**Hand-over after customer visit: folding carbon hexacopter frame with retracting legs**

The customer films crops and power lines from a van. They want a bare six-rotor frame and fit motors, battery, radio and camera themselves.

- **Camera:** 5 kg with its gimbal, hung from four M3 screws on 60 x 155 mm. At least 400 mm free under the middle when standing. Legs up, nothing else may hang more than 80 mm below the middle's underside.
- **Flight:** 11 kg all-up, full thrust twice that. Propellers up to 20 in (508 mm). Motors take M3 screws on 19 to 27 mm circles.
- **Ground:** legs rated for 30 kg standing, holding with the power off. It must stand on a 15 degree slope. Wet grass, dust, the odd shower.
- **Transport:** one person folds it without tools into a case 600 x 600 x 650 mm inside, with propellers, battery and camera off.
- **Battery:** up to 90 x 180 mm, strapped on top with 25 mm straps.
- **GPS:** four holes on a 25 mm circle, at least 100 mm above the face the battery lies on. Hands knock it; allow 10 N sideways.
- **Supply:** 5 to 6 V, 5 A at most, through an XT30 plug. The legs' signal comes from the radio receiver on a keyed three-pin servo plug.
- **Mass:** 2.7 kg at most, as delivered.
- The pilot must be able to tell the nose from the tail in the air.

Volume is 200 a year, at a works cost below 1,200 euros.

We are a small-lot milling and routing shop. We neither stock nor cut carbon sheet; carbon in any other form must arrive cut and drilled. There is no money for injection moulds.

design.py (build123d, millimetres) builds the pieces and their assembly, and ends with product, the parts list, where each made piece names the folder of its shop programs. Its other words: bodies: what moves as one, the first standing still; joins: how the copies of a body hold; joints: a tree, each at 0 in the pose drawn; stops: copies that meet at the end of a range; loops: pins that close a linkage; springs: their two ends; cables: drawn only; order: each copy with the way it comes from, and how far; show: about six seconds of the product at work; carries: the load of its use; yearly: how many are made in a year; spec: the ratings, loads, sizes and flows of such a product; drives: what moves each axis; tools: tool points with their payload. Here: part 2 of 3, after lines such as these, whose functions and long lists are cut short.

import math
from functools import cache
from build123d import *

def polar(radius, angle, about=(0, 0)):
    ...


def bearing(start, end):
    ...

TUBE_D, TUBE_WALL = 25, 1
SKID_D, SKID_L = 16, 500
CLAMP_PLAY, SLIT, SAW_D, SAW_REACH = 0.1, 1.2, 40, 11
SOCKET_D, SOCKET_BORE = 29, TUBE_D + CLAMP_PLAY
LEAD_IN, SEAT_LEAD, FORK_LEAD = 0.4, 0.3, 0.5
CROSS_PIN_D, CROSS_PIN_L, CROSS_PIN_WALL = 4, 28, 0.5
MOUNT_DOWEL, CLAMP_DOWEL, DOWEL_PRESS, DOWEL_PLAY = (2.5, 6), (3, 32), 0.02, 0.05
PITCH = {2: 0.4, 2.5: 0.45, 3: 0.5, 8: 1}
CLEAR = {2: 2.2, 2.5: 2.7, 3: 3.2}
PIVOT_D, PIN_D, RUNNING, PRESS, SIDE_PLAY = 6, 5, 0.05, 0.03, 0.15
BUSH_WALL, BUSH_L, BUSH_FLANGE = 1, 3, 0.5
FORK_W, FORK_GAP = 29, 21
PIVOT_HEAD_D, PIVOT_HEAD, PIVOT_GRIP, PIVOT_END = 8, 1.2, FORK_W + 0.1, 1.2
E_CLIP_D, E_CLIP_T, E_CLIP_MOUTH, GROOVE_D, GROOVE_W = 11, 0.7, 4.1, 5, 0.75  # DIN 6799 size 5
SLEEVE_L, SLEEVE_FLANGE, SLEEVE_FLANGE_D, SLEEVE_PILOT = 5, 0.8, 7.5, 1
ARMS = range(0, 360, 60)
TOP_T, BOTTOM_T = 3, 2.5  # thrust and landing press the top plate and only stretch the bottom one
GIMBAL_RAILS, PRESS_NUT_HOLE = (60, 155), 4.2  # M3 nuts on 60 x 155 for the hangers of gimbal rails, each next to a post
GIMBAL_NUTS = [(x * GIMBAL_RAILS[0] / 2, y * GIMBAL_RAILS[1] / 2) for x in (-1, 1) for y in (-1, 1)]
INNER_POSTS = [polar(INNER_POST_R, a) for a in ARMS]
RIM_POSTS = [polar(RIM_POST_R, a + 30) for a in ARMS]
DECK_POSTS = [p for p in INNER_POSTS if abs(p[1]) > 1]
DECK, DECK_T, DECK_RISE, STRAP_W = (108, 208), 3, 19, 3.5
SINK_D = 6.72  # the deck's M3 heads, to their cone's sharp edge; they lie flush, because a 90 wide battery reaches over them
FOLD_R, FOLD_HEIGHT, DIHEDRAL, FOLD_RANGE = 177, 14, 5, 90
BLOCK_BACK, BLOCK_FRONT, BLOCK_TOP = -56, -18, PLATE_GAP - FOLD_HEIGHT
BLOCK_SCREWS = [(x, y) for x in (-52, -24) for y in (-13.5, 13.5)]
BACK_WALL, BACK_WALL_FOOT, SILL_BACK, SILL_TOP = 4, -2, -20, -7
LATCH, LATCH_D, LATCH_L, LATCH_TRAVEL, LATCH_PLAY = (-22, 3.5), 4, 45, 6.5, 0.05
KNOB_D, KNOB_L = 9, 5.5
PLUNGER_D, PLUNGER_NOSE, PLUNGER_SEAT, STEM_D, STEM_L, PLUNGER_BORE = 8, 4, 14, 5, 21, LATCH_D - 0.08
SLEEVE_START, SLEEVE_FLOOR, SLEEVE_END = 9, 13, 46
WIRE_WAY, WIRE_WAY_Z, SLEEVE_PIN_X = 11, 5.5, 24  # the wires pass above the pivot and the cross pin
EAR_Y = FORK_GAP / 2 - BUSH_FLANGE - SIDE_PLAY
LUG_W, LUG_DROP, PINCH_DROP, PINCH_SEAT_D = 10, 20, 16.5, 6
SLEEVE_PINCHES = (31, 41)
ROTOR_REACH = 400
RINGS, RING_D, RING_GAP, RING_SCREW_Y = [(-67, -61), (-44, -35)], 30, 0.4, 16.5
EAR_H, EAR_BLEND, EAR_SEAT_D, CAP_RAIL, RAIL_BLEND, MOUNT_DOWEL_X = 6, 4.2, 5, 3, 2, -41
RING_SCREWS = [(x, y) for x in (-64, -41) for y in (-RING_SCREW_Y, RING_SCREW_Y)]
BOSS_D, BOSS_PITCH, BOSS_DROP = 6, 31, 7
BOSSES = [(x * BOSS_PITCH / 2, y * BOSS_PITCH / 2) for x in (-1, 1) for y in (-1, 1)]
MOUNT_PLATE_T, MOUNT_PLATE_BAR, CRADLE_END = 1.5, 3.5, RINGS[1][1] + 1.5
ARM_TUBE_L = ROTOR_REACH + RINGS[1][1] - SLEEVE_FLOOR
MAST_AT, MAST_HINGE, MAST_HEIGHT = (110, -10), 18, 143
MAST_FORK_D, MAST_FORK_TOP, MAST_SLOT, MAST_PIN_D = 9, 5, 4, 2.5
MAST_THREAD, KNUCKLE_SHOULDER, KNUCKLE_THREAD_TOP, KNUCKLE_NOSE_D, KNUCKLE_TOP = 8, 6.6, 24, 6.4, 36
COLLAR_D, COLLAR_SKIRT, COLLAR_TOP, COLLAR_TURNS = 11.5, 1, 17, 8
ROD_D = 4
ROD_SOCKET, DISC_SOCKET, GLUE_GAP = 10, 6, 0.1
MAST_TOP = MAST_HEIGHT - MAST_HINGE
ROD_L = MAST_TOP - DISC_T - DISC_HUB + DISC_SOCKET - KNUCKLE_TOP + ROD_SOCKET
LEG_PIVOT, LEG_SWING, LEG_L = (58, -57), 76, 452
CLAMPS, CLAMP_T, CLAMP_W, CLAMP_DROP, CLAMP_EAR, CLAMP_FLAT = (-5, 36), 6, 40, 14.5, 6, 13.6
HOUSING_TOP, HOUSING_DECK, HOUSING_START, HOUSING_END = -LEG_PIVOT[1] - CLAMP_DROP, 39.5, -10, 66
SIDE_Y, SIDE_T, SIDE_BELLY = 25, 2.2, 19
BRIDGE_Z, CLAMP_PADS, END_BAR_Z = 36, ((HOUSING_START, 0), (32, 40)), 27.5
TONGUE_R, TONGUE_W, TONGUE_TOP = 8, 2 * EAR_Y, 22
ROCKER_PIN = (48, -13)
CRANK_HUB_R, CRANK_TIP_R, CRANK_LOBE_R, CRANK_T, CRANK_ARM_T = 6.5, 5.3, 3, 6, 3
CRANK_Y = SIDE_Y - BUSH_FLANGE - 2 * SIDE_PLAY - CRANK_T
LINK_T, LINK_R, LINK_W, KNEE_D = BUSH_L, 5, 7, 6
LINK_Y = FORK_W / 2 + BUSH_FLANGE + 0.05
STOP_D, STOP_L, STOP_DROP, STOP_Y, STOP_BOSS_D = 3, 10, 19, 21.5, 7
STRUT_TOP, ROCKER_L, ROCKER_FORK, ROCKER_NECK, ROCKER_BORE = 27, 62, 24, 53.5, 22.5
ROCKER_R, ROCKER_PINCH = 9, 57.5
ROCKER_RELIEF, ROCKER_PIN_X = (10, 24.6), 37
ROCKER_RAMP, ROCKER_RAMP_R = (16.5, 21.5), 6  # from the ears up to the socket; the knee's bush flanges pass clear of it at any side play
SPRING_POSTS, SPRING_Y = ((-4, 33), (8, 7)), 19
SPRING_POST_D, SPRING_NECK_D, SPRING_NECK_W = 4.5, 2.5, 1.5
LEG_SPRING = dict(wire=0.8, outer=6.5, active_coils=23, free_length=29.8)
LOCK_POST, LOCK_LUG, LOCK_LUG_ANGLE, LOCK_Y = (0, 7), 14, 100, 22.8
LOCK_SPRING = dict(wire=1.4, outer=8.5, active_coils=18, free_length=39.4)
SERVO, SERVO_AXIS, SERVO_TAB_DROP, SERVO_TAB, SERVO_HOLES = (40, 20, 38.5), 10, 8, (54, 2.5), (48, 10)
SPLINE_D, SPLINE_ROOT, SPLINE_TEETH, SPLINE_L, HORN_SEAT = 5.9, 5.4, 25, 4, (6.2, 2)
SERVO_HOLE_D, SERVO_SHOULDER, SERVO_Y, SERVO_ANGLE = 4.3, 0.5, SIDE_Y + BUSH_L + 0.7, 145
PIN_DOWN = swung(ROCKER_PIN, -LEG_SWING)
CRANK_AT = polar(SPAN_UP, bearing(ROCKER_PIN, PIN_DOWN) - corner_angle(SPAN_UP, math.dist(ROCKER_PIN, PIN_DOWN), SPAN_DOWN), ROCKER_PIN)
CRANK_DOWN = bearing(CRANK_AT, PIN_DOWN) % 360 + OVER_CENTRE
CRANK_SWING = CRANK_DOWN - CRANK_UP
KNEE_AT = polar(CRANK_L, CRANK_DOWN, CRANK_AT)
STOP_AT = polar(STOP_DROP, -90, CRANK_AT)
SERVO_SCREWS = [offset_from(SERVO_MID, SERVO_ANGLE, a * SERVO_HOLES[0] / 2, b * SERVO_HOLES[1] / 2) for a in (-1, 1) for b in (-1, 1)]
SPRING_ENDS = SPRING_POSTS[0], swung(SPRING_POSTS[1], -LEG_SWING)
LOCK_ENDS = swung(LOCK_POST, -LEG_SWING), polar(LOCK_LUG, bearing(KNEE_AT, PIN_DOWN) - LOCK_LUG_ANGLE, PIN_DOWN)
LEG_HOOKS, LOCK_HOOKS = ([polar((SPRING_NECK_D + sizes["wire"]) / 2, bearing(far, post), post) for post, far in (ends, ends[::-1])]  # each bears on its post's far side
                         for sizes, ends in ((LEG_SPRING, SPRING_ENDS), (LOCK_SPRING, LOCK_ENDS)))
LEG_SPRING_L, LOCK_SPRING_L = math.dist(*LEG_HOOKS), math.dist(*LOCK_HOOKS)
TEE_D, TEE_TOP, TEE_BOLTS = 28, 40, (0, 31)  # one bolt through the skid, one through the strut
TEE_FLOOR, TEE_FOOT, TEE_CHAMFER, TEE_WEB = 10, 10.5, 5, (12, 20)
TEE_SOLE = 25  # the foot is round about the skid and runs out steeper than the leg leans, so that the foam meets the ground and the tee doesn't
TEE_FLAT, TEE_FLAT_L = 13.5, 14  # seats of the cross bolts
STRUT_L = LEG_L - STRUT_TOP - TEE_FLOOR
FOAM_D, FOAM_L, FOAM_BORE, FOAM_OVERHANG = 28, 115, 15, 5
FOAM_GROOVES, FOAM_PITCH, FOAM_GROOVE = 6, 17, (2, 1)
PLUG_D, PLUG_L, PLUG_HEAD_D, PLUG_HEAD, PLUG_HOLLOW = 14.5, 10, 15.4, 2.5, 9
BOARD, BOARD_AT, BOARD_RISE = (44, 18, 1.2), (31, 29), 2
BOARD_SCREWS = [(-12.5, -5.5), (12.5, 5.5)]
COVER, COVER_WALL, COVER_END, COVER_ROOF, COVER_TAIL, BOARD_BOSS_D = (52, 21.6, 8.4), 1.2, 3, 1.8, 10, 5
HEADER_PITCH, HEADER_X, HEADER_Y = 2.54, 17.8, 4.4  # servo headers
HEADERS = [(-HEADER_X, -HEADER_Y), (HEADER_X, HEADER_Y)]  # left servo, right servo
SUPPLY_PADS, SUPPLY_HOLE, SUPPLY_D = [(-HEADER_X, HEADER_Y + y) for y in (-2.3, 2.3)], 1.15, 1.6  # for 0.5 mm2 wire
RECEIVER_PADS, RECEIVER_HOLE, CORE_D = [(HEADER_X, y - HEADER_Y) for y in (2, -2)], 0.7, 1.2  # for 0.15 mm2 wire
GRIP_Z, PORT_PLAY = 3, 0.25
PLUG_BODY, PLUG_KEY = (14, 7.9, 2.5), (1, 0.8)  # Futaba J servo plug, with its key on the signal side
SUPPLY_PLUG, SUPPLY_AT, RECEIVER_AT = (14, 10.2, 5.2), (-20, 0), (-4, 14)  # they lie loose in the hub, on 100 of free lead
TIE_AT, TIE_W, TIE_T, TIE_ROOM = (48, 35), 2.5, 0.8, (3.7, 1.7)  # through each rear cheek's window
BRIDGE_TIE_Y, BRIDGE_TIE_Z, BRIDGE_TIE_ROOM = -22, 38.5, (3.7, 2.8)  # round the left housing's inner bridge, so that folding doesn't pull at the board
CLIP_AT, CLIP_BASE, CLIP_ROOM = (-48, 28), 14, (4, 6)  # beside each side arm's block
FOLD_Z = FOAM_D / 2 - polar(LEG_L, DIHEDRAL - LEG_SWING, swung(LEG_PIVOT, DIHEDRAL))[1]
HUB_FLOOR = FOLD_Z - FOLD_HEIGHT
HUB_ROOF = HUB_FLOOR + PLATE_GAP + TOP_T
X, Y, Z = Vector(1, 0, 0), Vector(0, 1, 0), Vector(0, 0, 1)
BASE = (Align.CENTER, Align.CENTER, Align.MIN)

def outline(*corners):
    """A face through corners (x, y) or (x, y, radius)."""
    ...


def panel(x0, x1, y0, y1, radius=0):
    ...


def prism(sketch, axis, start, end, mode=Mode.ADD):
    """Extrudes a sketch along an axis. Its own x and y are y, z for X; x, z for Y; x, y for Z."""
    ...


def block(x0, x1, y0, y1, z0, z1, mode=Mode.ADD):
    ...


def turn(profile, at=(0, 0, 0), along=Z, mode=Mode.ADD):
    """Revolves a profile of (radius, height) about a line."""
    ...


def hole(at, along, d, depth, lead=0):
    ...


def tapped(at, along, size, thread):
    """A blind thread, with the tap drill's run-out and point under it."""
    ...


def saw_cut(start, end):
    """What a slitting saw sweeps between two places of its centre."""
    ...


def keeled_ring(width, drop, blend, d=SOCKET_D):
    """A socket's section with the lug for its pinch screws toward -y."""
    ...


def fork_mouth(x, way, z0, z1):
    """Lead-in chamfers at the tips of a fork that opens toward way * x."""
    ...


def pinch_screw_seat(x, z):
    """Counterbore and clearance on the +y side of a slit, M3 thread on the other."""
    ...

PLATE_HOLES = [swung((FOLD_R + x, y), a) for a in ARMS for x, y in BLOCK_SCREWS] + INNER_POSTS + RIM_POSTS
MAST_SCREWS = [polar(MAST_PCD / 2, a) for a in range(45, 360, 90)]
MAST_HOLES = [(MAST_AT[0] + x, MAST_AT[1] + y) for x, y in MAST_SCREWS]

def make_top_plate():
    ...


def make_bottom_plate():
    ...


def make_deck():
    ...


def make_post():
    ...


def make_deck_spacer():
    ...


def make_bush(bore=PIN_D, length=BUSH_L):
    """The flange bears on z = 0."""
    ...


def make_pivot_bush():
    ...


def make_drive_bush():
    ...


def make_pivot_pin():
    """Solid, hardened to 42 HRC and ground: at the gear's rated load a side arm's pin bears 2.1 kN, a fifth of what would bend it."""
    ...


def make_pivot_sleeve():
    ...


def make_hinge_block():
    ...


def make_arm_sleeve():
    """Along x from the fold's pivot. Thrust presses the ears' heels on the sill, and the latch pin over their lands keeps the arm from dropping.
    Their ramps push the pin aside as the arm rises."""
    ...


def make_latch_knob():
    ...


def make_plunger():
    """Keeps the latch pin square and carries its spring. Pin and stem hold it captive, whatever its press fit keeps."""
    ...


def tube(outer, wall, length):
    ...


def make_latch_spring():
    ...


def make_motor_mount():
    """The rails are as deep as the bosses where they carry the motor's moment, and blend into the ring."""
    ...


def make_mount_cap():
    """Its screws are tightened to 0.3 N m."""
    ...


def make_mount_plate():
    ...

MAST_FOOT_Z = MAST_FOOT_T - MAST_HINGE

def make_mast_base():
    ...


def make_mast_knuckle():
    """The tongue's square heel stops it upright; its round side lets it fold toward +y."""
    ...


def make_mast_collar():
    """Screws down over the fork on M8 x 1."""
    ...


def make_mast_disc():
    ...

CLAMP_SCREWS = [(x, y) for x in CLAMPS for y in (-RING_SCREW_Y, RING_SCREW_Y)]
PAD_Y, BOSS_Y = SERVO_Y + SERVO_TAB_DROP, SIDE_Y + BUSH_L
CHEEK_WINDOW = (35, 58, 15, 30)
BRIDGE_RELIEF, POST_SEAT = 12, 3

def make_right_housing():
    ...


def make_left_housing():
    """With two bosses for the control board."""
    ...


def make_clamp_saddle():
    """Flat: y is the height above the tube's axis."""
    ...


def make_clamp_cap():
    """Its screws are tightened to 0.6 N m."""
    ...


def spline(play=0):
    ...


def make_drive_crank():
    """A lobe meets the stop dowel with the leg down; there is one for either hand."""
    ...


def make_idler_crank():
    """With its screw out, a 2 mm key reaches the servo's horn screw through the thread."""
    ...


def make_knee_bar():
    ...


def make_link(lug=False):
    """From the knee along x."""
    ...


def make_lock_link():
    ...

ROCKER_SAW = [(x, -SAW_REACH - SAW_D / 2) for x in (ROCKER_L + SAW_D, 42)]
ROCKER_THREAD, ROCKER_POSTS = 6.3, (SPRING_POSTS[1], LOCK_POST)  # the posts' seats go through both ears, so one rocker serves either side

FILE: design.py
def make_rocker():
    """Along x from the leg's pivot; +z is the side toward the cranks, cut back to let the knee bar and its bushes pass."""
    r, (px, pz) = SOCKET_D / 2, ROCKER_PIN
    side = outline((ROCKER_L, r), (ROCKER_RAMP[1], r, ROCKER_RAMP_R), (ROCKER_RAMP[0], 10.5, ROCKER_RAMP_R), (-ROCKER_R, 10.5, ROCKER_R), (-ROCKER_R, -11.5, ROCKER_R),
                   (8, -11.5, 20), (px - 4, pz - 4.5, 6), (ROCKER_NECK - 3, pz - 4.5, 5.2), (ROCKER_NECK, -LUG_DROP), (ROCKER_L, -LUG_DROP))
    with BuildSketch() as section:
        Circle(r)
        add(panel(-r, r, -LUG_DROP, 0))
    with BuildPart() as piece:
        block(-ROCKER_R, ROCKER_FORK, -r, r, -LUG_DROP, r)
        prism(section.sketch, "X", ROCKER_FORK, ROCKER_NECK)
        prism(keeled_ring(LUG_W, LUG_DROP, 5.2), "X", ROCKER_NECK, ROCKER_L)
        prism(side, "Y", -r, r, Mode.INTERSECT)
        block(-2 * ROCKER_R, ROCKER_FORK - 6, -FORK_GAP / 2, FORK_GAP / 2, -LUG_DROP, r, Mode.SUBTRACT)
        prism(panel(ROCKER_RELIEF[0], ROCKER_FORK, -ROCKER_RELIEF[1] / 2, ROCKER_RELIEF[1] / 2, 5.2), "Z", -LUG_DROP, r, Mode.SUBTRACT)
        fork_mouth(-ROCKER_R, -1, -LUG_DROP, r)
        hole((ROCKER_L, 0, 0), -X, SOCKET_BORE, ROCKER_L - STRUT_TOP, LEAD_IN)
        hole((STRUT_TOP, 0, 0), -X, ROCKER_BORE, STRUT_TOP - ROCKER_FORK + 6)
        hole((ROCKER_PIN_X, r + 1, 0), -Y, CROSS_PIN_D, 2 * r + 2)
        prism(saw_cut(*ROCKER_SAW), "Y", -SLIT / 2, SLIT / 2, Mode.SUBTRACT)
        pinch_screw_seat(ROCKER_PINCH, -PINCH_DROP)
        for way in (-1, 1):
            hole((0, way * r, 0), -way * Y, PIVOT_D, r, SEAT_LEAD)
            hole((px, way * r, pz), -way * Y, PIN_D, SLEEVE_PILOT)
            tapped((px, way * r, pz), -way * Y, 3, ROCKER_THREAD)
        for x, z in ROCKER_POSTS:
            hole((x, r, z), -Y, POST_SEAT, 2 * r)
    return piece.part


# How far each post reaches from its seat to its spring's hook
POST_REACH = {"Anchor post": SPRING_Y - TONGUE_W / 2, "Rocker post": SPRING_Y - FORK_W / 2, "Lock post": LOCK_Y - FORK_W / 2, "Lug post": LOCK_Y - LINK_Y - LINK_T}


def post_profile(reach):
    shank, r, waist = (POST_SEAT + PRESS) / 2, SPRING_POST_D / 2, SPRING_NECK_D / 2
    collar, head = reach - SPRING_NECK_W / 2, reach + SPRING_NECK_W / 2
    return [(0, -BUSH_L), (shank - SEAT_LEAD, -BUSH_L), (shank, SEAT_LEAD - BUSH_L), (shank, 0), (r, 0), (r, collar), (waist, collar), (waist, head), (r, head), (r, head + 1), (0, head + 1)]


def spring_post(name):
    with BuildPart() as piece:
        turn(post_profile(POST_REACH[name]))
    return piece.part


def make_anchor_post():
    return spring_post("Anchor post")


def make_rocker_post():
    return spring_post("Rocker post")


def make_lock_post():
    return spring_post("Lock post")


def make_lug_post():
    return spring_post("Lug post")


def tension_spring(sizes, length):
    wire, mean = sizes["wire"], sizes["outer"] - sizes["wire"]
    with BuildPart() as piece:
        with BuildSketch(Plane.XZ), Locations((0, length / 2)):
            SlotOverall(length, mean + wire / 2, 90)
            SlotOverall(length - wire, mean - wire / 2, 90, mode=Mode.SUBTRACT)
        extrude(amount=wire / 2, both=True)
        with Locations((0, 0, mean)):
            add(tube(sizes["outer"], wire, length - 2 * mean))
    return piece.part


def make_leg_spring():
    return tension_spring(LEG_SPRING, LEG_SPRING_L)


def make_lock_spring():
    return tension_spring(LOCK_SPRING, LOCK_SPRING_L)


# Tee and skid

TEE = [(0, -TEE_FOOT), (TEE_D / 2 - TEE_CHAMFER, -TEE_FOOT), (TEE_D / 2, TEE_CHAMFER - TEE_FOOT), (TEE_D / 2, TEE_TOP), (SOCKET_BORE / 2 + LEAD_IN, TEE_TOP),
       (SOCKET_BORE / 2, TEE_TOP - LEAD_IN), (SOCKET_BORE / 2, TEE_FLOOR), (0, TEE_FLOOR)]
SKID_BORE = SKID_D + CLAMP_PLAY


def make_tee():
    """z runs up the strut, y along the skid, x outboard. Both ends are slit; a bolt through each tube, tightened to 0.5 N m, draws them shut."""
    r, keel = TEE_D / 2, (0, -TEE_FOOT / math.cos(math.radians(TEE_SOLE)))
    x, z = polar(TEE_D, TEE_SOLE, keel)
    sole = outline((*keel, TEE_FOOT), (x, z), (x, TEE_TOP), (-x, TEE_TOP), (-x, z))
    with BuildPart() as piece:
        turn(TEE)
        hole((0, r, 0), -Y, SKID_BORE, TEE_D, LEAD_IN)
        block(-SLIT / 2, SLIT / 2, -TEE_D, TEE_D, -TEE_FOOT, TEE_WEB[0], Mode.SUBTRACT)
        block(-SLIT / 2, SLIT / 2, -TEE_D, TEE_D, TEE_WEB[1], TEE_TOP, Mode.SUBTRACT)
        prism(sole, "Y", -TEE_D, TEE_D, Mode.INTERSECT)
        for z in TEE_BOLTS:
            for way in (-1, 1):
                prism(panel(way * TEE_FLAT, way * TEE_D, z - TEE_FLAT_L / 2, z + TEE_FLAT_L / 2, 3.2), "Y", -r, r, Mode.SUBTRACT)
            hole((r, 0, z), -X, CLEAR[3], TEE_D)
    return piece.part


FOAM_RINGS = [FOAM_L / 2 + (k - (FOAM_GROOVES - 1) / 2) * FOAM_PITCH for k in range(FOAM_GROOVES)]


def make_foam_sleeve():
    """Ribbed sponge tube, stretched over the skid."""
    r, (width, deep) = FOAM_D / 2, FOAM_GROOVE
    ribs = [p for z in FOAM_RINGS for p in ((r, z - width / 2), (r - deep, z - width / 2), (r - deep, z + width / 2), (r, z + width / 2))]
    with BuildPart() as piece:
        turn([(FOAM_BORE / 2, 0), (r - 2, 0), (r, 2), *ribs, (r, FOAM_L - 2), (r - 2, FOAM_L), (FOAM_BORE / 2, FOAM_L)])
    return piece.part


def make_skid_plug():
    with BuildPart() as piece:
        turn([(0, PLUG_HEAD), (PLUG_HEAD_D / 2, PLUG_HEAD, 1), (PLUG_HEAD_D / 2, 0), (PLUG_D / 2, 0), (PLUG_D / 2, 1.5 - PLUG_L), (PLUG_D / 2 - 0.7, -PLUG_L),
              (PLUG_HOLLOW / 2 + 0.2, -PLUG_L), (PLUG_HOLLOW / 2, 0, 1), (0, 0)])
    return piece.part


# Control board

HEADER_PINS = [(x, y + k * HEADER_PITCH) for x, y in HEADERS for k in (-1, 0, 1)]


def make_control_board():
    with BuildPart() as piece:
        with BuildSketch():
            Rectangle(*BOARD[:2])
            with Locations(BOARD_SCREWS):
                Circle(CLEAR[2] / 2, mode=Mode.SUBTRACT)
            with Locations(HEADER_PINS):
                Circle(0.5, mode=Mode.SUBTRACT)
            with Locations(SUPPLY_PADS):
                Circle(SUPPLY_HOLE / 2, mode=Mode.SUBTRACT)
            with Locations(RECEIVER_PADS):
                Circle(RECEIVER_HOLE / 2, mode=Mode.SUBTRACT)
        extrude(amount=BOARD[2])
    return piece.part


def make_board_cover():
    """z = 0 is the board's underside. Each end wall has a keyed port, out of which a servo's plug stands 10, and a slot that grips a soldered lead."""
    length, width, height = COVER
    foot, roof, end, room = 0.2 - BOARD_RISE, height - BOARD_RISE, length / 2, width / 2 - COVER_WALL
    port = PLUG_BODY[1] / 2 + PORT_PLAY
    with BuildPart() as piece:
        block(-end - COVER_TAIL, end, -width / 2, width / 2, foot, roof)
        chamfer(piece.edges().filter_by(Axis.X).group_by(Axis.Z)[-1], 0.8)
        block(-length, -end, -width, HEADER_Y - 2 * SUPPLY_D, foot, roof, Mode.SUBTRACT)
        block(COVER_END - end, end - COVER_END, -room, room, foot, roof - COVER_ROOF, Mode.SUBTRACT)
        for x, y in BOARD_SCREWS:
            turn([(0, BOARD[2]), (BOARD_BOSS_D / 2, BOARD[2]), (BOARD_BOSS_D / 2, roof), (0, roof)], (x, y, 0))
            block(x - 1.5, x + 1.5, y, math.copysign(room, y), BOARD[2], roof)
            hole((x, y, 0), Z, 2.4, roof)
        for way, core in ((-1, SUPPLY_D), (1, CORE_D)):
            wall = way * (end - COVER_END), way * length
            block(*wall, way * HEADER_Y - port, way * HEADER_Y + port, foot, BOARD[2] + PLUG_BODY[2] + PORT_PLAY, Mode.SUBTRACT)
            block(*wall, way * HEADER_Y, way * room, foot, BOARD[2] + PLUG_KEY[1] + PORT_PLAY, Mode.SUBTRACT)
            block(*wall, -way * HEADER_Y - core + 0.05, -way * HEADER_Y + core - 0.05, foot, GRIP_Z + core / 2, Mode.SUBTRACT)
    return piece.part


# Bought parts


def screw(size, length, head, socket, sunk=0):
    with BuildPart() as piece:
        turn([(0, -length), (0.38 * size, -length), (size / 2, 0.12 * size - length), (size / 2, -sunk), *head, (0, head[-1][1])])
        with BuildSketch(Plane.XY.offset(head[-1][1])):
            RegularPolygon(socket / 2, 6, major_radius=False)
        extrude(amount=-0.55 * (head[-1][1] + sunk), mode=Mode.SUBTRACT)
    return piece.part


@cache
def button_screw(size, length):
    d, high, socket = {2.5: (4.7, 1.4, 1.5), 3: (5.7, 1.65, 2)}[size]
    return screw(size, length, [(d / 2, 0), (d / 2, 0.15 * high), (0.455 * d, 0.4 * high), (0.21 * d, high)], socket)


@cache
def cap_screw(size, length):
    d, socket = {2: (3.8, 1.5), 2.5: (4.5, 2), 3: (5.5, 2.5)}[size]
    return screw(size, length, [(d / 2, 0), (d / 2, 0.9 * size), (0.455 * d, size)], socket)


@cache
def countersunk_screw(length):
    """M3; z = 0 is its flat top, from which its length counts."""
    rim, sharp = 3, SINK_D / 2
    return screw(3, length, [(rim, rim - sharp), (rim, 0)], 2, sharp - 1.5)


def nut(size):
    flats, high = {2.5: (5, 2), 3: (5.5, 2.4)}[size]
    with BuildPart() as piece:
        with BuildSketch():
            RegularPolygon(flats / 2, 6, major_radius=False)
            Circle(size / 2, mode=Mode.SUBTRACT)
        extrude(amount=high)
    return piece.part


def make_press_nut():
    """Its knurled shank broaches the hole below z = 0."""
    shank = (PRESS_NUT_HOLE + PRESS) / 2
    with BuildPart() as piece:
        turn([(1.5, -1.5), (shank, -1.5), (shank, 0), (2.8, 0), (2.8, 1.5), (1.5, 1.5)])
    return piece.part


def make_e_clip():
    with BuildPart() as piece:
        with BuildSketch():
            Circle(E_CLIP_D / 2)
            Circle(GROOVE_D / 2, mode=Mode.SUBTRACT)
            Rectangle(E_CLIP_D, E_CLIP_MOUTH, align=(Align.MIN, Align.CENTER), mode=Mode.SUBTRACT)
        extrude(amount=E_CLIP_T)
    return piece.part


def make_cross_pin():
    """A slotted spring pin, as its hole squeezes it."""
    with BuildPart() as piece:
        add(dowel(CROSS_PIN_D + PRESS, CROSS_PIN_L, 0.08))
        Hole(CROSS_PIN_D / 2 - CROSS_PIN_WALL)
        block(0, CROSS_PIN_D, -0.2, 0.2, 0, CROSS_PIN_L, Mode.SUBTRACT)
    return piece.part


def make_arm_tube(clamps=()):
    """Along z from the sleeve's floor; +x is down."""
    with BuildPart() as piece:
        add(tube(TUBE_D, TUBE_WALL, ARM_TUBE_L))
        hole((0, TUBE_D, SLEEVE_PIN_X - SLEEVE_FLOOR), -Y, CROSS_PIN_D, 2 * TUBE_D)
        hole((0, 0, ROTOR_REACH + MOUNT_DOWEL_X - SLEEVE_FLOOR), X, MOUNT_DOWEL[0] + DOWEL_PLAY, TUBE_D)
        for x in clamps:
            hole((TUBE_D, 0, LEG_PIVOT[0] + x - SLEEVE_FLOOR), -X, CLAMP_DOWEL[0] + DOWEL_PLAY, 2 * TUBE_D)
    return piece.part


def make_strut():
    with BuildPart() as piece:
        add(tube(TUBE_D, TUBE_WALL, STRUT_L))
        hole((0, TUBE_D, ROCKER_PIN_X - STRUT_TOP), -Y, CROSS_PIN_D, 2 * TUBE_D)
        hole((TUBE_D, 0, STRUT_L + TEE_FLOOR - TEE_BOLTS[1]), -X, CLEAR[3], 2 * TUBE_D)
    return piece.part


def make_skid():
    with BuildPart() as piece:
        add(tube(SKID_D, TUBE_WALL, SKID_L))
        hole((SKID_D, 0, SKID_L / 2), -X, CLEAR[3], 2 * SKID_D)
    return piece.part


def dowel(d, length, lead=0.1):
    with BuildPart() as piece:
        Cylinder(d / 2, length, align=BASE)
        chamfer(piece.edges().filter_by(GeomType.CIRCLE), lead * d)
    return piece.part


def make_servo_case():
    """The output stands along z on the cover, which is z = 0."""
    (length, width, height), mid = SERVO, SERVO[0] / 2 - SERVO_AXIS
    with BuildPart() as piece:
        prism(panel(-SERVO_AXIS, length - SERVO_AXIS, -width / 2, width / 2, 2.5), "Z", -height, 0)
        chamfer(piece.edges().group_by(Axis.Z)[0], 1)
        prism(panel(mid - SERVO_TAB[0] / 2, mid + SERVO_TAB[0] / 2, 1 - width / 2, width / 2 - 1, 1.5), "Z", -SERVO_TAB_DROP - SERVO_TAB[1], -SERVO_TAB_DROP)
        with Locations((mid, 0, 0)), GridLocations(*SERVO_HOLES, 2, 2):
            Hole(SERVO_HOLE_D / 2)
        hole((0, 0, 0), -Z, 8, 6)
    return piece.part


def make_servo_output():
    with BuildPart() as piece:
        turn([(0, -5.95), (3.97, -5.95), (3.97, SERVO_SHOULDER), (0, SERVO_SHOULDER)])
        prism(outline(*spline(0.01)), "Z", SERVO_SHOULDER, SPLINE_L)
        hole((0, 0, SPLINE_L), -Z, 3, 7)
    return piece.part


def make_header():
    """Three right-angle pins; the mouth faces +x."""
    with BuildPart() as piece:
        block(1.5, 4, -1.5 * HEADER_PITCH, 1.5 * HEADER_PITCH, 0, HEADER_PITCH)
        pin = outline((-0.32, -2.6), (0.32, -2.6), (0.32, 0.95), (10, 0.95), (10, 1.59), (-0.32, 1.59))
        for k in (-1, 0, 1):
            prism(pin, "Y", k * HEADER_PITCH - 0.32, k * HEADER_PITCH + 0.32)
    return piece.part


def make_servo_plug():
    length, width, high = PLUG_BODY
    with BuildPart() as piece:
        block(4, 4 + length, -width / 2, width / 2, 0.02, 0.02 + high)
        chamfer(piece.edges().filter_by(Axis.X).group_by(Axis.Z)[-1], 0.5)
        block(4, length, width / 2, width / 2 + PLUG_KEY[0], 0.02, 0.02 + PLUG_KEY[1])
        for k in (-1, 0, 1):
            block(4, 10.5, k * HEADER_PITCH - 0.31, k * HEADER_PITCH + 0.31, 0.96, 1.58, Mode.SUBTRACT)
    return piece.part


def make_supply_plug():
    """XT30, with its mouth toward +x."""
    length, width, high = SUPPLY_PLUG
    with BuildPart() as piece:
        prism(outline((-width / 2, 0), (width / 2, 0, 2.5), (width / 2, high, 2.5), (-width / 2, high)), "X", 0, length)
        for y in (-2.5, 2.5):
            hole((length, y, high / 2), -X, 2, 6)
    return piece.part


def tie(inside, head):
    """A cable tie drawn tight round a section; the leads run along x."""
    with BuildSketch() as loop:
        add(inside)
        offset(amount=TIE_T)
        add(head)
        add(inside, mode=Mode.SUBTRACT)
    with BuildPart() as piece:
        prism(loop.sketch, "X", -TIE_W / 2, TIE_W / 2)
    return piece.part


def make_cable_tie():
    """Round a cheek's top bar; y = 0 is the cheek's inner face."""
    (wide, high), z, bar = TIE_ROOM, TIE_AT[1], CHEEK_WINDOW[3]
    inside = outline((0, bar), (SIDE_T, bar), (SIDE_T + wide, z - high / 2), (SIDE_T + wide, z + high / 2), (SIDE_T, HOUSING_DECK), (0, HOUSING_DECK))
    return tie(inside, panel(SIDE_T, SIDE_T + 4, bar - 3, bar + 1))


def make_bridge_tie():
    """Round the inner bridge; y runs along the arm."""
    (wide, high), z, (start, step) = BRIDGE_TIE_ROOM, BRIDGE_TIE_Z, CLAMP_PADS[0]
    inside = outline((start, BRIDGE_Z), (TONGUE_R, BRIDGE_Z), (TONGUE_R, HOUSING_DECK), (step, HOUSING_TOP), (start, HOUSING_TOP), (start - wide, z + high / 2), (start - wide, z - high / 2))
    return tie(inside, panel(start, start + 4, BRIDGE_Z - 4, BRIDGE_Z))


def make_cable_clamp():
    """The leads run along x."""
    wide, high = CLIP_ROOM
    with BuildPart() as piece:
        Box(CLIP_BASE, CLIP_BASE, 1, align=BASE)
        prism(panel(-wide / 2 - 1, wide / 2 + 1, 0, high + 2, 0.9), "X", -3, 3)
        block(-3, 3, -wide / 2, wide / 2, 1, high + 1, Mode.SUBTRACT)
    return piece.part


# Places


def across(point, y, way, angle=0):
    """A piece whose own z lies along way * y, at a point of the x-z plane, with its x turned up by angle."""
    return Plane((point[0], y, point[1]), x_dir=(polar(1, angle)[0], 0, polar(1, angle)[1]), z_dir=(0, way, 0)).location


def hooked(hooks, y):
    """A spring from one hook to the other."""
    return Pos(hooks[0][0], y, hooks[0][1]) * Rot(0, 90 - bearing(*hooks), 0)


UPSIDE_DOWN, OUTWARD = Rot(180, 0, 0), Rot(0, 90, 0)
FOLDS = [Rot(0, 0, a) * Pos(FOLD_R, 0, FOLD_Z) for a in ARMS]
BOOMS = [f * Rot(0, -DIHEDRAL, 0) for f in FOLDS]
ROTORS = [b * Pos(ROTOR_REACH, 0, 0) for b in BOOMS]
MAST = Pos(*MAST_AT, HUB_ROOF + MAST_HINGE)
# Right, then left: the unit's place, and the way along its y to the servo, which is at the back on both sides
UNITS = [(BOOMS[k] * Pos(LEG_PIVOT[0], 0, LEG_PIVOT[1]), back) for k, back in ((0, 1), (3, -1))]
LEGS = [unit * Rot(0, LEG_SWING, 0) for unit, _ in UNITS]
TEES = [leg * Pos(LEG_L, 0, 0) * Rot(0, -90, 0) for leg in LEGS]
LINK_ANGLE = bearing(KNEE_AT, PIN_DOWN)
FRONT_LINKS, REAR_LINKS = ([unit * across(KNEE_AT, way * back * (LINK_Y + LINK_T / 2) - LINK_T / 2, 1, LINK_ANGLE) for unit, back in UNITS] for way in (-1, 1))
BOARD_PLACE = UNITS[1][0] * across(BOARD_AT, SIDE_Y + SIDE_T + BOARD_RISE, 1, 180)
SOCKETS = [BOARD_PLACE * Pos(x, y, BOARD[2]) * Rot(0, 0, 0 if x > 0 else 180) for x, y in HEADERS]
RECEIVER_PLACE = Pos(*RECEIVER_AT, HUB_FLOOR) * Rot(0, 0, 180)
E_CLIP_Y = PIVOT_GRIP - FORK_W / 2 + (GROOVE_W - E_CLIP_T) / 2

if __name__ == "__main__":
    hinge_block, arm_sleeve, motor_mount, mount_cap, mount_plate = make_hinge_block(), make_arm_sleeve(), make_motor_mount(), make_mount_cap(), make_mount_plate()
    post, deck_spacer, bush, pivot_pin, pivot_sleeve = make_post(), make_deck_spacer(), make_bush(), make_pivot_pin(), make_pivot_sleeve()
    latch_pin, latch_knob, plunger, latch_spring = dowel(LATCH_D, LATCH_L), make_latch_knob(), make_plunger(), make_latch_spring()
    arm_tube, side_tube, strut, skid, cross_pin = make_arm_tube(), make_arm_tube(CLAMPS), make_strut(), make_skid(), make_cross_pin()
    clamp_saddle, clamp_cap, servo_case, servo_output = make_clamp_saddle(), make_clamp_cap(), make_servo_case(), make_servo_output()
    drive_crank, idler_crank, knee_bar, link, rocker = make_drive_crank(), make_idler_crank(), make_knee_bar(), make_link(), make_rocker()
    anchor_post, rocker_post, leg_spring, stop_dowel, tee = make_anchor_post(), make_rocker_post(), make_leg_spring(), dowel(STOP_D, STOP_L), make_tee()
    lock_link, lock_post, lug_post, lock_spring, mount_dowel, clamp_dowel = make_lock_link(), make_lock_post(), make_lug_post(), make_lock_spring(), dowel(*MOUNT_DOWEL), dowel(*CLAMP_DOWEL)
    foam_sleeve, skid_plug, header, servo_plug, mast_nut, tee_nut = make_foam_sleeve(), make_skid_plug(), make_header(), make_servo_plug(), nut(2.5), nut(3)
    pivot_bush, drive_bush, e_clip, press_nut, cable_tie, cable_clamp = make_pivot_bush(), make_drive_bush(), make_e_clip(), make_press_nut(), make_cable_tie(), make_cable_clamp()
    assembly = Compound(children=[
        Pos(0, 0, HUB_FLOOR - BOTTOM_T) * make_bottom_plate(),  # Bottom plate-1
        Pos(0, 0, HUB_ROOF - TOP_T) * make_top_plate(),  # Top plate-1
        Pos(0, 0, HUB_ROOF + DECK_RISE) * make_deck(),  # Deck-1
        *[Pos(*p, HUB_FLOOR) * press_nut for p in GIMBAL_NUTS],  # Gimbal nut
        *[Pos(*p, HUB_FLOOR) * post for p in INNER_POSTS + RIM_POSTS],  # Post
        *[Pos(*p, HUB_ROOF) * deck_spacer for p in DECK_POSTS],  # Deck spacer
        *[Pos(*p, HUB_FLOOR - BOTTOM_T) * UPSIDE_DOWN * button_screw(3, 8) for p in PLATE_HOLES],  # Bottom screw
        *[Pos(*p, HUB_ROOF) * button_screw(3, 8) for p in PLATE_HOLES if p not in DECK_POSTS],  # Top screw
        *[Pos(*p, HUB_ROOF + DECK_RISE + DECK_T) * countersunk_screw(30) for p in DECK_POSTS],  # Deck screw
        *[f * hinge_block for f in FOLDS[:4]],  # Black block
        *[f * hinge_block for f in FOLDS[4:]],  # Red block
        *[b * arm_sleeve for b in BOOMS[:4]],  # Black sleeve
        *[b * arm_sleeve for b in BOOMS[4:]],  # Red sleeve
        *[b * across((0, 0), way * EAR_Y, way) * pivot_bush for b in BOOMS for way in (-1, 1)],  # Fold bush
        *[f * across((0, 0), FORK_W / 2, 1) * pivot_pin for f in FOLDS],  # Fold pin
        *[f * across((0, 0), -E_CLIP_Y, -1, 180) * e_clip for f in FOLDS],  # Fold clip
        *[f * across(LATCH, -LATCH_L / 2, 1) * latch_pin for f in FOLDS],  # Latch pin
        *[f * across(LATCH, way * (LATCH_L / 2 - KNOB_L), way) * latch_knob for f in FOLDS for way in (-1, 1)],  # Latch knob
        *[f * Pos(LATCH[0], 0, LATCH[1]) * OUTWARD * plunger for f in FOLDS],  # Plunger
        *[f * Pos(BLOCK_BACK + BACK_WALL, 0, LATCH[1]) * OUTWARD * latch_spring for f in FOLDS],  # Latch spring

        *[b * Pos(SLEEVE_FLOOR, 0, 0) * OUTWARD * arm_tube for b in BOOMS[1:3] + BOOMS[4:]],  # Arm tube
        *[b * Pos(SLEEVE_FLOOR, 0, 0) * OUTWARD * side_tube for b in BOOMS[::3]],  # Side arm tube
        *[b * across((SLEEVE_PIN_X, 0), -CROSS_PIN_L / 2, 1) * cross_pin for b in BOOMS],  # Sleeve pin
        *[b * across((x, -PINCH_DROP), LUG_W / 2, 1) * cap_screw(3, 10) for b in BOOMS for x in SLEEVE_PINCHES],  # Sleeve screw
        *[r * motor_mount for r in ROTORS[:4]],  # Grey mount
        *[r * motor_mount for r in ROTORS[4:]],  # Pink mount
        *[r * Pos(MOUNT_DOWEL_X, 0, -RING_D / 2) * mount_dowel for r in ROTORS],  # Mount dowel
        *[r * mount_cap for r in ROTORS[:4]],  # Grey cap
        *[r * mount_cap for r in ROTORS[4:]],  # Pink cap
        *[r * Pos(*p, RING_GAP + EAR_H) * button_screw(2.5, 12) for r in ROTORS for p in RING_SCREWS],  # Cap screw
        *[r * Pos(0, 0, -BOSS_DROP - MOUNT_PLATE_T) * mount_plate for r in ROTORS],  # Mount plate
        *[r * Pos(*p, -BOSS_DROP - MOUNT_PLATE_T) * UPSIDE_DOWN * button_screw(2.5, 6) for r in ROTORS for p in BOSSES],  # Mount screw
        MAST * make_mast_base(),  # Mast base-1
        MAST * make_mast_knuckle(),  # Mast knuckle-1
        MAST * make_mast_collar(),  # Mast collar-1
        MAST * Pos(-4, 0, 0) * OUTWARD * dowel(MAST_PIN_D, 8),  # Mast pin-1
        MAST * Pos(0, 0, KNUCKLE_TOP - ROD_SOCKET) * dowel(ROD_D, ROD_L, 0.05),  # Mast rod-1
        MAST * Pos(0, 0, MAST_TOP) * make_mast_disc(),  # Mast disc-1
        *[MAST * Pos(*p, MAST_FOOT_Z) * button_screw(2.5, 8) for p in MAST_SCREWS],  # Mast screw
        *[Pos(*p, HUB_ROOF - TOP_T) * UPSIDE_DOWN * mast_nut for p in MAST_HOLES],  # Mast nut
        UNITS[0][0] * make_right_housing(),  # Right housing-1
        UNITS[1][0] * make_left_housing(),  # Left housing-1
        *[u * Pos(x, 0, HOUSING_DECK) * clamp_dowel for u, _ in UNITS for x in CLAMPS],  # Clamp dowel
        *[u * Pos(x, 0, -LEG_PIVOT[1]) * Plane.YZ.location * clamp_saddle for u, _ in UNITS for x in CLAMPS],  # Clamp saddle
        *[u * Pos(x, 0, -LEG_PIVOT[1]) * Plane.YZ.location * clamp_cap for u, _ in UNITS for x in CLAMPS],  # Clamp cap
        *[u * Pos(*p, CLAMP_EAR - LEG_PIVOT[1]) * cap_screw(3, 25) for u, _ in UNITS for p in CLAMP_SCREWS],  # Clamp screw
        *[u * across(CRANK_AT, back * SERVO_Y, -back, SERVO_ANGLE) * servo_case for u, back in UNITS],  # Servo case
        *[u * across(CRANK_AT, back * SERVO_Y, -back, CRANK_DOWN) * servo_output for u, back in UNITS],  # Servo output
        *[u * across(p, back * (PAD_Y + SERVO_TAB[1]), back) * button_screw(3, 8) for u, back in UNITS for p in SERVO_SCREWS],  # Servo screw
        *[u * across(STOP_AT, back * STOP_Y, back) * stop_dowel for u, back in UNITS],  # Stop dowel
        *[u * across(CRANK_AT, back * CRANK_Y, back, CRANK_DOWN) * drive_crank for u, back in UNITS],  # Drive crank
        *[u * across(CRANK_AT, back * (CRANK_Y + HORN_SEAT[1]), -back) * button_screw(3, 8) for u, back in UNITS],  # Horn screw
        *[u * across(CRANK_AT, back * BOSS_Y, back) * drive_bush for u, back in UNITS],  # Drive bush
        *[u * across(CRANK_AT, -back * CRANK_Y, -back, CRANK_DOWN) * idler_crank for u, back in UNITS],  # Idler crank
        *[u * across(CRANK_AT, -back * SIDE_Y, back) * bush for u, back in UNITS],  # Idler bush
        *[u * across(CRANK_AT, -back * (CRANK_Y + CRANK_T - SLEEVE_PILOT + SLEEVE_L), -back) * pivot_sleeve for u, back in UNITS],  # Idler sleeve
        *[u * across(CRANK_AT, -back * (CRANK_Y + CRANK_T - SLEEVE_PILOT + SLEEVE_L + SLEEVE_FLANGE), -back) * button_screw(3, 10) for u, back in UNITS],  # Idler screw
        *[u * across(KNEE_AT, 0, 1) * knee_bar for u, _ in UNITS],  # Knee bar
        *[u * across(KNEE_AT, way * (CRANK_Y + CRANK_ARM_T), way) * button_screw(3, 8) for u, _ in UNITS for way in (-1, 1)],  # Knee screw
        *[place * link for place in FRONT_LINKS],  # Link
        *[place * lock_link for place in REAR_LINKS],  # Lock link
        *[u * across(eye, way * back * LINK_Y, -way * back) * bush for u, back in UNITS for way in (-1, 1) for eye in (KNEE_AT, PIN_DOWN)],  # Link bush
        *[leg * rocker for leg in LEGS],  # Rocker
        *[u * across((0, 0), way * TONGUE_W / 2, way) * pivot_bush for u, _ in UNITS for way in (-1, 1)],  # Leg bush
        *[u * across((0, 0), back * FORK_W / 2, back) * pivot_pin for u, back in UNITS],  # Leg pin
        *[u * across((0, 0), -back * E_CLIP_Y, -back) * e_clip for u, back in UNITS],  # Leg clip
        *[leg * across(ROCKER_PIN, way * (FORK_W / 2 - SLEEVE_PILOT + SLEEVE_L), way) * pivot_sleeve for leg in LEGS for way in (-1, 1)],  # Link sleeve
        *[leg * across(ROCKER_PIN, way * (FORK_W / 2 - SLEEVE_PILOT + SLEEVE_L + SLEEVE_FLANGE), way) * button_screw(3, 10) for leg in LEGS for way in (-1, 1)],  # Link screw
        *[leg * across((ROCKER_PINCH, -PINCH_DROP), LUG_W / 2, 1) * cap_screw(3, 10) for leg in LEGS],  # Rocker screw
        *[u * across(SPRING_ENDS[0], -back * TONGUE_W / 2, -back) * anchor_post for u, back in UNITS],  # Anchor post
        *[u * across(SPRING_ENDS[1], -back * FORK_W / 2, -back) * rocker_post for u, back in UNITS],  # Rocker post
        *[u * hooked(LEG_HOOKS, -back * SPRING_Y) * leg_spring for u, back in UNITS],  # Leg spring
        *[u * across(LOCK_ENDS[0], back * FORK_W / 2, back) * lock_post for u, back in UNITS],  # Lock post
        *[u * across(LOCK_ENDS[1], back * (LINK_Y + LINK_T), back) * lug_post for u, back in UNITS],  # Lug post
        *[u * hooked(LOCK_HOOKS, back * LOCK_Y) * lock_spring for u, back in UNITS],  # Lock spring
        *[leg * Pos(STRUT_TOP, 0, 0) * OUTWARD * strut for leg in LEGS],  # Strut
        *[leg * across((ROCKER_PIN_X, 0), -CROSS_PIN_L / 2, 1) * cross_pin for leg in LEGS],  # Strut pin
        *[t * tee for t in TEES],  # Tee
        *[t * Pos(TEE_FLAT, 0, TEE_BOLTS[1]) * OUTWARD * button_screw(3, 30) for t in TEES],  # Tee screw
        *[t * Pos(TEE_FLAT, 0, TEE_BOLTS[0]) * OUTWARD * cap_screw(3, 30) for t in TEES],  # Skid screw
        *[t * Pos(-TEE_FLAT, 0, z) * Rot(0, -90, 0) * tee_nut for t in TEES for z in TEE_BOLTS],  # Tee nut
        *[t * across((0, 0), -SKID_L / 2, 1) * skid for t in TEES],  # Skid
        *[t * across((0, 0), way * SKID_L / 2, way) * skid_plug for t in TEES for way in (-1, 1)],  # Skid plug
        *[t * across((0, 0), way * (SKID_L / 2 + FOAM_OVERHANG - FOAM_L), way) * foam_sleeve for t in TEES for way in (-1, 1)],  # Foam sleeve
        BOARD_PLACE * make_control_board(),  # Control board-1
        BOARD_PLACE * make_board_cover(),  # Board cover-1
        *[BOARD_PLACE * Pos(*p, COVER[2] - BOARD_RISE) * cap_screw(2, 10) for p in BOARD_SCREWS],  # Board screw
        *[s * header for s in SOCKETS],  # Header
        *[s * servo_plug for s in SOCKETS],  # Servo plug
        RECEIVER_PLACE * servo_plug,  # Receiver plug-1
        Pos(*SUPPLY_AT, HUB_FLOOR) * make_supply_plug(),  # Supply plug-1
        *[u * Pos(TIE_AT[0], back * SIDE_Y, 0) * Rot(0, 0, 90 - 90 * back) * cable_tie for u, back in UNITS],  # Cable tie
        UNITS[1][0] * Pos(0, BRIDGE_TIE_Y, 0) * Rot(0, 0, -90) * make_bridge_tie(),  # Bridge tie-1
        *[FOLDS[k] * Pos(CLIP_AT[0], back * CLIP_AT[1], -FOLD_HEIGHT) * cable_clamp for k, back in ((0, 1), (3, -1))],  # Cable clamp
    ])


# The product


def spot(place, *point):
    return [round(v, 3) for v in (place * Pos(*point)).position]


def aim(place, *way):
    return [round(v, 5) for v in (place * Pos(*way)).position - place.position]


def copies(name, index, each=1):
    """The copies of a piece that belong to one arm or leg."""
    return [f"{name}-{index * each + k + 1}" for k in range(each)]


def one(name, index):
    return f"{name}-{index + 1}"


def coloured(k, plain, nose):
    return one(plain, k) if k < 4 else one(nose, k - 4)


def put(names, place=Location(), way=None, travel=20):
    step = {"put": [names] if isinstance(names, str) else names}
    return step | {"from": aim(place, *way), "travel": travel} if way else step


def thread(size, start, end, male=False):
    return {"male": male, "d": size, "pitch": PITCH[size], "from": start, "to": end}


def made(folder, material, finish, **more):
    return {"folder": folder, "material": material, "finish": finish, **more}


AL, ALLOY, LAMINATE = "aluminium 6061-T6", "aluminium 7075-T6", "phenolic laminate"
STAINLESS, HARD, BRONZE = "stainless steel 303", "stainless steel 420", "phosphor bronze"
CARBON, BLACK, RED, PINK, GREY = "#30313a plastic", *[f"{dye} anodised" for dye in ("#1c1c1f", "#c8505a", "#e58ad2", "#8d909c")]
SERVO_NAME = "waterproof metal-gear servo 25 kg cm, 300 degrees, 4.8 to 6.8 V 2.3 A"


def carbon_tube(d, length):
    grams = 0.0016 * math.pi * (d - TUBE_WALL) * TUBE_WALL * length
    return {"bought": f"3K carbon fibre tube {d} x {d - 2 * TUBE_WALL} x {length}", "material": "carbon fibre", "finish": "#26262b plastic", "grams": round(grams)}


def hard_dowel(d, length):
    return {"bought": f"hardened stainless dowel pin {d} m6 x {length}, 50 HRC", "material": HARD, "finish": "steel", "grams": round(0.0077 * math.pi * d * d / 4 * length, 1)}


pieces = {
    "Bottom plate": made("bottom_plate", LAMINATE, CARBON), "Top plate": made("top_plate", LAMINATE, CARBON), "Deck": made("deck", LAMINATE, CARBON),
    "Post": made("post", AL, RED), "Deck spacer": made("deck_spacer", AL, RED),
    "Black block": made("hinge_block", AL, BLACK), "Red block": made("hinge_block", AL, RED),
    "Black sleeve": made("arm_sleeve", ALLOY, BLACK), "Red sleeve": made("arm_sleeve", ALLOY, RED),
    "Latch knob": made("latch_knob", AL, RED), "Plunger": made("plunger", "acetal (POM)", "black plastic"), "Latch spring": made("latch_spring", "stainless steel 304", "steel"),
    "Grey mount": made("motor_mount", ALLOY, GREY), "Pink mount": made("motor_mount", ALLOY, PINK),
    "Grey cap": made("mount_cap", ALLOY, GREY), "Pink cap": made("mount_cap", ALLOY, PINK), "Mount plate": made("mount_plate", LAMINATE, CARBON),
    "Mast base": made("mast_base", ALLOY, BLACK), "Mast disc": made("mast_disc", AL, "#55566a anodised"),
    "Mast knuckle": made("mast_knuckle", ALLOY, BLACK, threads=[thread(MAST_THREAD, [0, 0, KNUCKLE_SHOULDER], [0, 0, KNUCKLE_THREAD_TOP], True)]),
    "Mast collar": made("mast_collar", ALLOY, BLACK, threads=[thread(MAST_THREAD, [0, 0, MAST_FORK_TOP], [0, 0, COLLAR_TOP])]),
    "Right housing": made("right_housing", ALLOY, BLACK), "Left housing": made("left_housing", ALLOY, BLACK),
    "Clamp saddle": made("clamp_saddle", AL, BLACK), "Clamp cap": made("clamp_cap", ALLOY, BLACK),
    "Drive crank": made("drive_crank", ALLOY, BLACK), "Idler crank": made("idler_crank", ALLOY, BLACK), "Knee bar": made("knee_bar", STAINLESS, "blackened steel"),
    "Link": made("link", ALLOY, BLACK), "Lock link": made("lock_link", ALLOY, BLACK), "Rocker": made("rocker", ALLOY, BLACK), "Tee": made("tee", ALLOY, BLACK),
    **{name: made(name.lower().replace(" ", "_"), STAINLESS, "steel") for name in POST_REACH},
    "Leg spring": made("leg_spring", "stainless steel 304", "blackened steel"), "Lock spring": made("lock_spring", "stainless steel 304", "blackened steel"),
    "Foam sleeve": made("foam_sleeve", "foam", "#323034 foam"), "Skid plug": made("skid_plug", "rubber EPDM", "black rubber"),
    "Control board": made("control_board", "FR4", "green"), "Board cover": made("board_cover", "ASA", "#d8483c plastic"),
    **{name: made("pivot_bush", BRONZE, "bronze") for name in ("Fold bush", "Leg bush")},
    **{name: made("bush", BRONZE, "bronze") for name in ("Idler bush", "Link bush")}, "Drive bush": made("drive_bush", BRONZE, "bronze"),
    **{name: made("pivot_pin", HARD, "steel") for name in ("Fold pin", "Leg pin")},
    **{name: made("pivot_sleeve", STAINLESS, "steel") for name in ("Idler sleeve", "Link sleeve")},
    "Arm tube": carbon_tube(TUBE_D, ARM_TUBE_L), "Side arm tube": carbon_tube(TUBE_D, ARM_TUBE_L), "Strut": carbon_tube(TUBE_D, STRUT_L), "Skid": carbon_tube(SKID_D, SKID_L),
    "Mast rod": {"bought": f"pultruded carbon fibre rod {ROD_D} x {ROD_L}", "material": "carbon fibre", "finish": "black plastic", "grams": 2},
    "Servo case": {"bought": SERVO_NAME, "material": "aluminium", "finish": "#5e1c24 paint", "grams": 58},
    "Servo output": {"bought": SERVO_NAME, "material": "steel", "finish": "steel", "grams": 3, "threads": [thread(3, [0, 0, SPLINE_L], [0, 0, SPLINE_L - 7])]},
    "Header": {"bought": "right-angle pin header 1 x 3, 2.54 mm", "material": "brass", "finish": "black plastic", "grams": 0.3},
    **{name: {"bought": "keyed servo plug, Futaba J, 3 ways", "material": "PA6", "finish": "black plastic", "grams": 0.5} for name in ("Servo plug", "Receiver plug")},
    "Supply plug": {"bought": "XT30 plug, 15 A", "material": "PA6", "finish": "yellow plastic", "grams": 1},
    "Latch pin": hard_dowel(LATCH_D, LATCH_L), "Stop dowel": hard_dowel(STOP_D, STOP_L), "Mast pin": hard_dowel(MAST_PIN_D, 8),
    "Mount dowel": hard_dowel(*MOUNT_DOWEL), "Clamp dowel": hard_dowel(*CLAMP_DOWEL),
    **{name: {"bought": f"slotted spring pin ISO 13337 {CROSS_PIN_D} x {CROSS_PIN_L}, stainless", "material": HARD, "finish": "steel", "grams": 1.2} for name in ("Sleeve pin", "Strut pin")},
    "Gimbal nut": {"bought": "broaching press nut M3 for laminates", "material": STAINLESS, "finish": "steel", "grams": 0.3, "threads": [thread(3, [0, 0, 1.5], [0, 0, -1.5])]},
    **{name: {"bought": "cable tie 100 x 2.5", "material": "PA6", "finish": "black plastic", "grams": 0.2, "flexible": True} for name in ("Cable tie", "Bridge tie")},
    "Cable clamp": {"bought": "self-adhesive cable clamp 14 x 14", "material": "PA6", "finish": "black plastic", "grams": 0.4},
    "Mast nut": {"bought": "ISO4032 M2.5"}, "Tee nut": {"bought": "ISO4032 M3"},
    **{name: {"bought": "DIN6799 5", "finish": "stainless steel"} for name in ("Fold clip", "Leg clip")},
    **{f"{name} screw": {"bought": size, "finish": "blackened steel"} for name, size in {
        "Bottom": "ISO7380 M3x8", "Top": "ISO7380 M3x8", "Deck": "ISO10642 M3x30", "Sleeve": "ISO4762 M3x10", "Mount": "ISO7380 M2.5x6",
        "Mast": "ISO7380 M2.5x8", "Servo": "ISO7380 M3x8", "Tee": "ISO7380 M3x30", "Board": "ISO4762 M2x10"}.items()},
    **{f"{name} screw": {"bought": size, "finish": "stainless steel"} for name, size in {
        "Cap": "ISO7380 M2.5x12", "Clamp": "ISO4762 M3x25", "Horn": "ISO7380 M3x8", "Idler": "ISO7380 M3x10", "Knee": "ISO7380 M3x8",
        "Link": "ISO7380 M3x10", "Rocker": "ISO4762 M3x10", "Skid": "ISO4762 M3x30"}.items()},
}
bodies, joins, joints, stops, loops, springs, drives = {"hub": []}, [], [], [], [], [], []
joint_order, arm_order, gear_order = [], [], []
SIDES = {0: "right", 3: "left"}
TUBES = ["Side arm tube-1", "Arm tube-1", "Arm tube-2", "Side arm tube-2", "Arm tube-3", "Arm tube-4"]
BOTTOM_SCREWS = copies("Bottom screw", 0, len(PLATE_HOLES))

for k, (fold, boom) in enumerate(zip(FOLDS, BOOMS)):
    arm, latch = f"arm {k + 1}", f"latch {k + 1}"
    hinge, sleeve = coloured(k, "Black block", "Red block"), coloured(k, "Black sleeve", "Red sleeve")
    mount, cap = coloured(k, "Grey mount", "Pink mount"), coloured(k, "Grey cap", "Pink cap")
    bushes, knobs, pin, arm_tube = copies("Fold bush", k, 2), copies("Latch knob", k, 2), one("Latch pin", k), TUBES[k]
    sleeve_pin, mount_dowel = one("Sleeve pin", k), one("Mount dowel", k)
    bodies[arm] = [sleeve, *bushes, arm_tube, sleeve_pin, *copies("Sleeve screw", k, 2), mount, mount_dowel, cap, *copies("Cap screw", k, 4), one("Mount plate", k), *copies("Mount screw", k, 4)]
    bodies[latch] = [pin, *knobs, one("Plunger", k)]
    joins += [*[[p, sleeve, "press"] for p in (*bushes, sleeve_pin)], *[[p, pin, "press"] for p in (*knobs, one("Plunger", k))], *[[p, arm_tube, "clamp"] for p in (sleeve, mount, cap)],
              [mount_dowel, mount, "press"], [one("Fold clip", k), one("Fold pin", k), "snap"]]
    first = {latch: LATCH_TRAVEL} | ({f"{SIDES[k]} servo": CRANK_SWING} if k in SIDES else {})
    joints += [
        {"name": latch, "type": "slide", "on": "hub", "moves": latch, "at": spot(fold, LATCH[0], 0, LATCH[1]), "axis": aim(fold, -1, 0, 0), "range": [0, LATCH_TRAVEL]},
        {"name": f"fold {k + 1}", "type": "hinge", "on": "hub", "moves": arm, "at": spot(fold, 0, 0, 0), "axis": aim(fold, 0, 1, 0), "range": [0, FOLD_RANGE],
         "after": first, "holds_by": [pin, sleeve], **({"lifted": True} if k in SIDES else {})}]
    stops += [{"joint": latch, "at": at, "between": [pin, hinge]} for at in (0, LATCH_TRAVEL)]
    stops += [{"joint": f"fold {k + 1}", "at": at, "between": [sleeve, hinge]} for at in (0, FOLD_RANGE)]
    springs.append({"copy": one("Latch spring", k), "from": ["hub", spot(fold, BLOCK_BACK + BACK_WALL, 0, LATCH[1])], "to": [latch, spot(fold, LATCH[0] - PLUNGER_SEAT, 0, LATCH[1])]})
    joint_order += [
        {"group": f"sleeve {k + 1}", "steps": [put(sleeve), put(bushes[0], boom, (0, -1, 0), 12), put(bushes[1], boom, (0, 1, 0), 12)]},
        {"group": f"joint {k + 1}", "steps": [
            put(hinge), put(one("Latch spring", k), fold, (0, 0, -1), 30), put(one("Plunger", k), fold, (1, 0, 0), 70), put(pin, fold, (0, 1, 0), 45),
            put(knobs[0], fold, (0, -1, 0), 8), put(knobs[1], fold, (0, 1, 0), 8), put(f"@sleeve {k + 1}", fold, (1, 0, 0), 40),
            put(one("Fold pin", k), fold, (0, 1, 0), 35), put(one("Fold clip", k), fold, (1, 0, 0), 15)]},
        put(f"@joint {k + 1}", fold, (0, 0, 1), 50), put(copies("Bottom screw", k, len(BLOCK_SCREWS)), fold, (0, 0, -1))]
    arm_order += [
        put(arm_tube, boom, (1, 0, 0), 40), put(sleeve_pin, boom, (0, 1, 0), 35), put(copies("Sleeve screw", k, 2), boom, (0, 1, 0), 25),
        {"group": f"mount {k + 1}", "steps": [put(mount), put(mount_dowel, boom, (0, 0, -1), 10)]}, put(f"@mount {k + 1}", boom, (0, 0, -1), 30), put(cap, boom, (0, 0, 1), 30),
        put(copies("Cap screw", k, 4), boom, (0, 0, 1), 25), put(one("Mount plate", k), boom, (0, 0, -1)), put(copies("Mount screw", k, 4), boom, (0, 0, -1))]
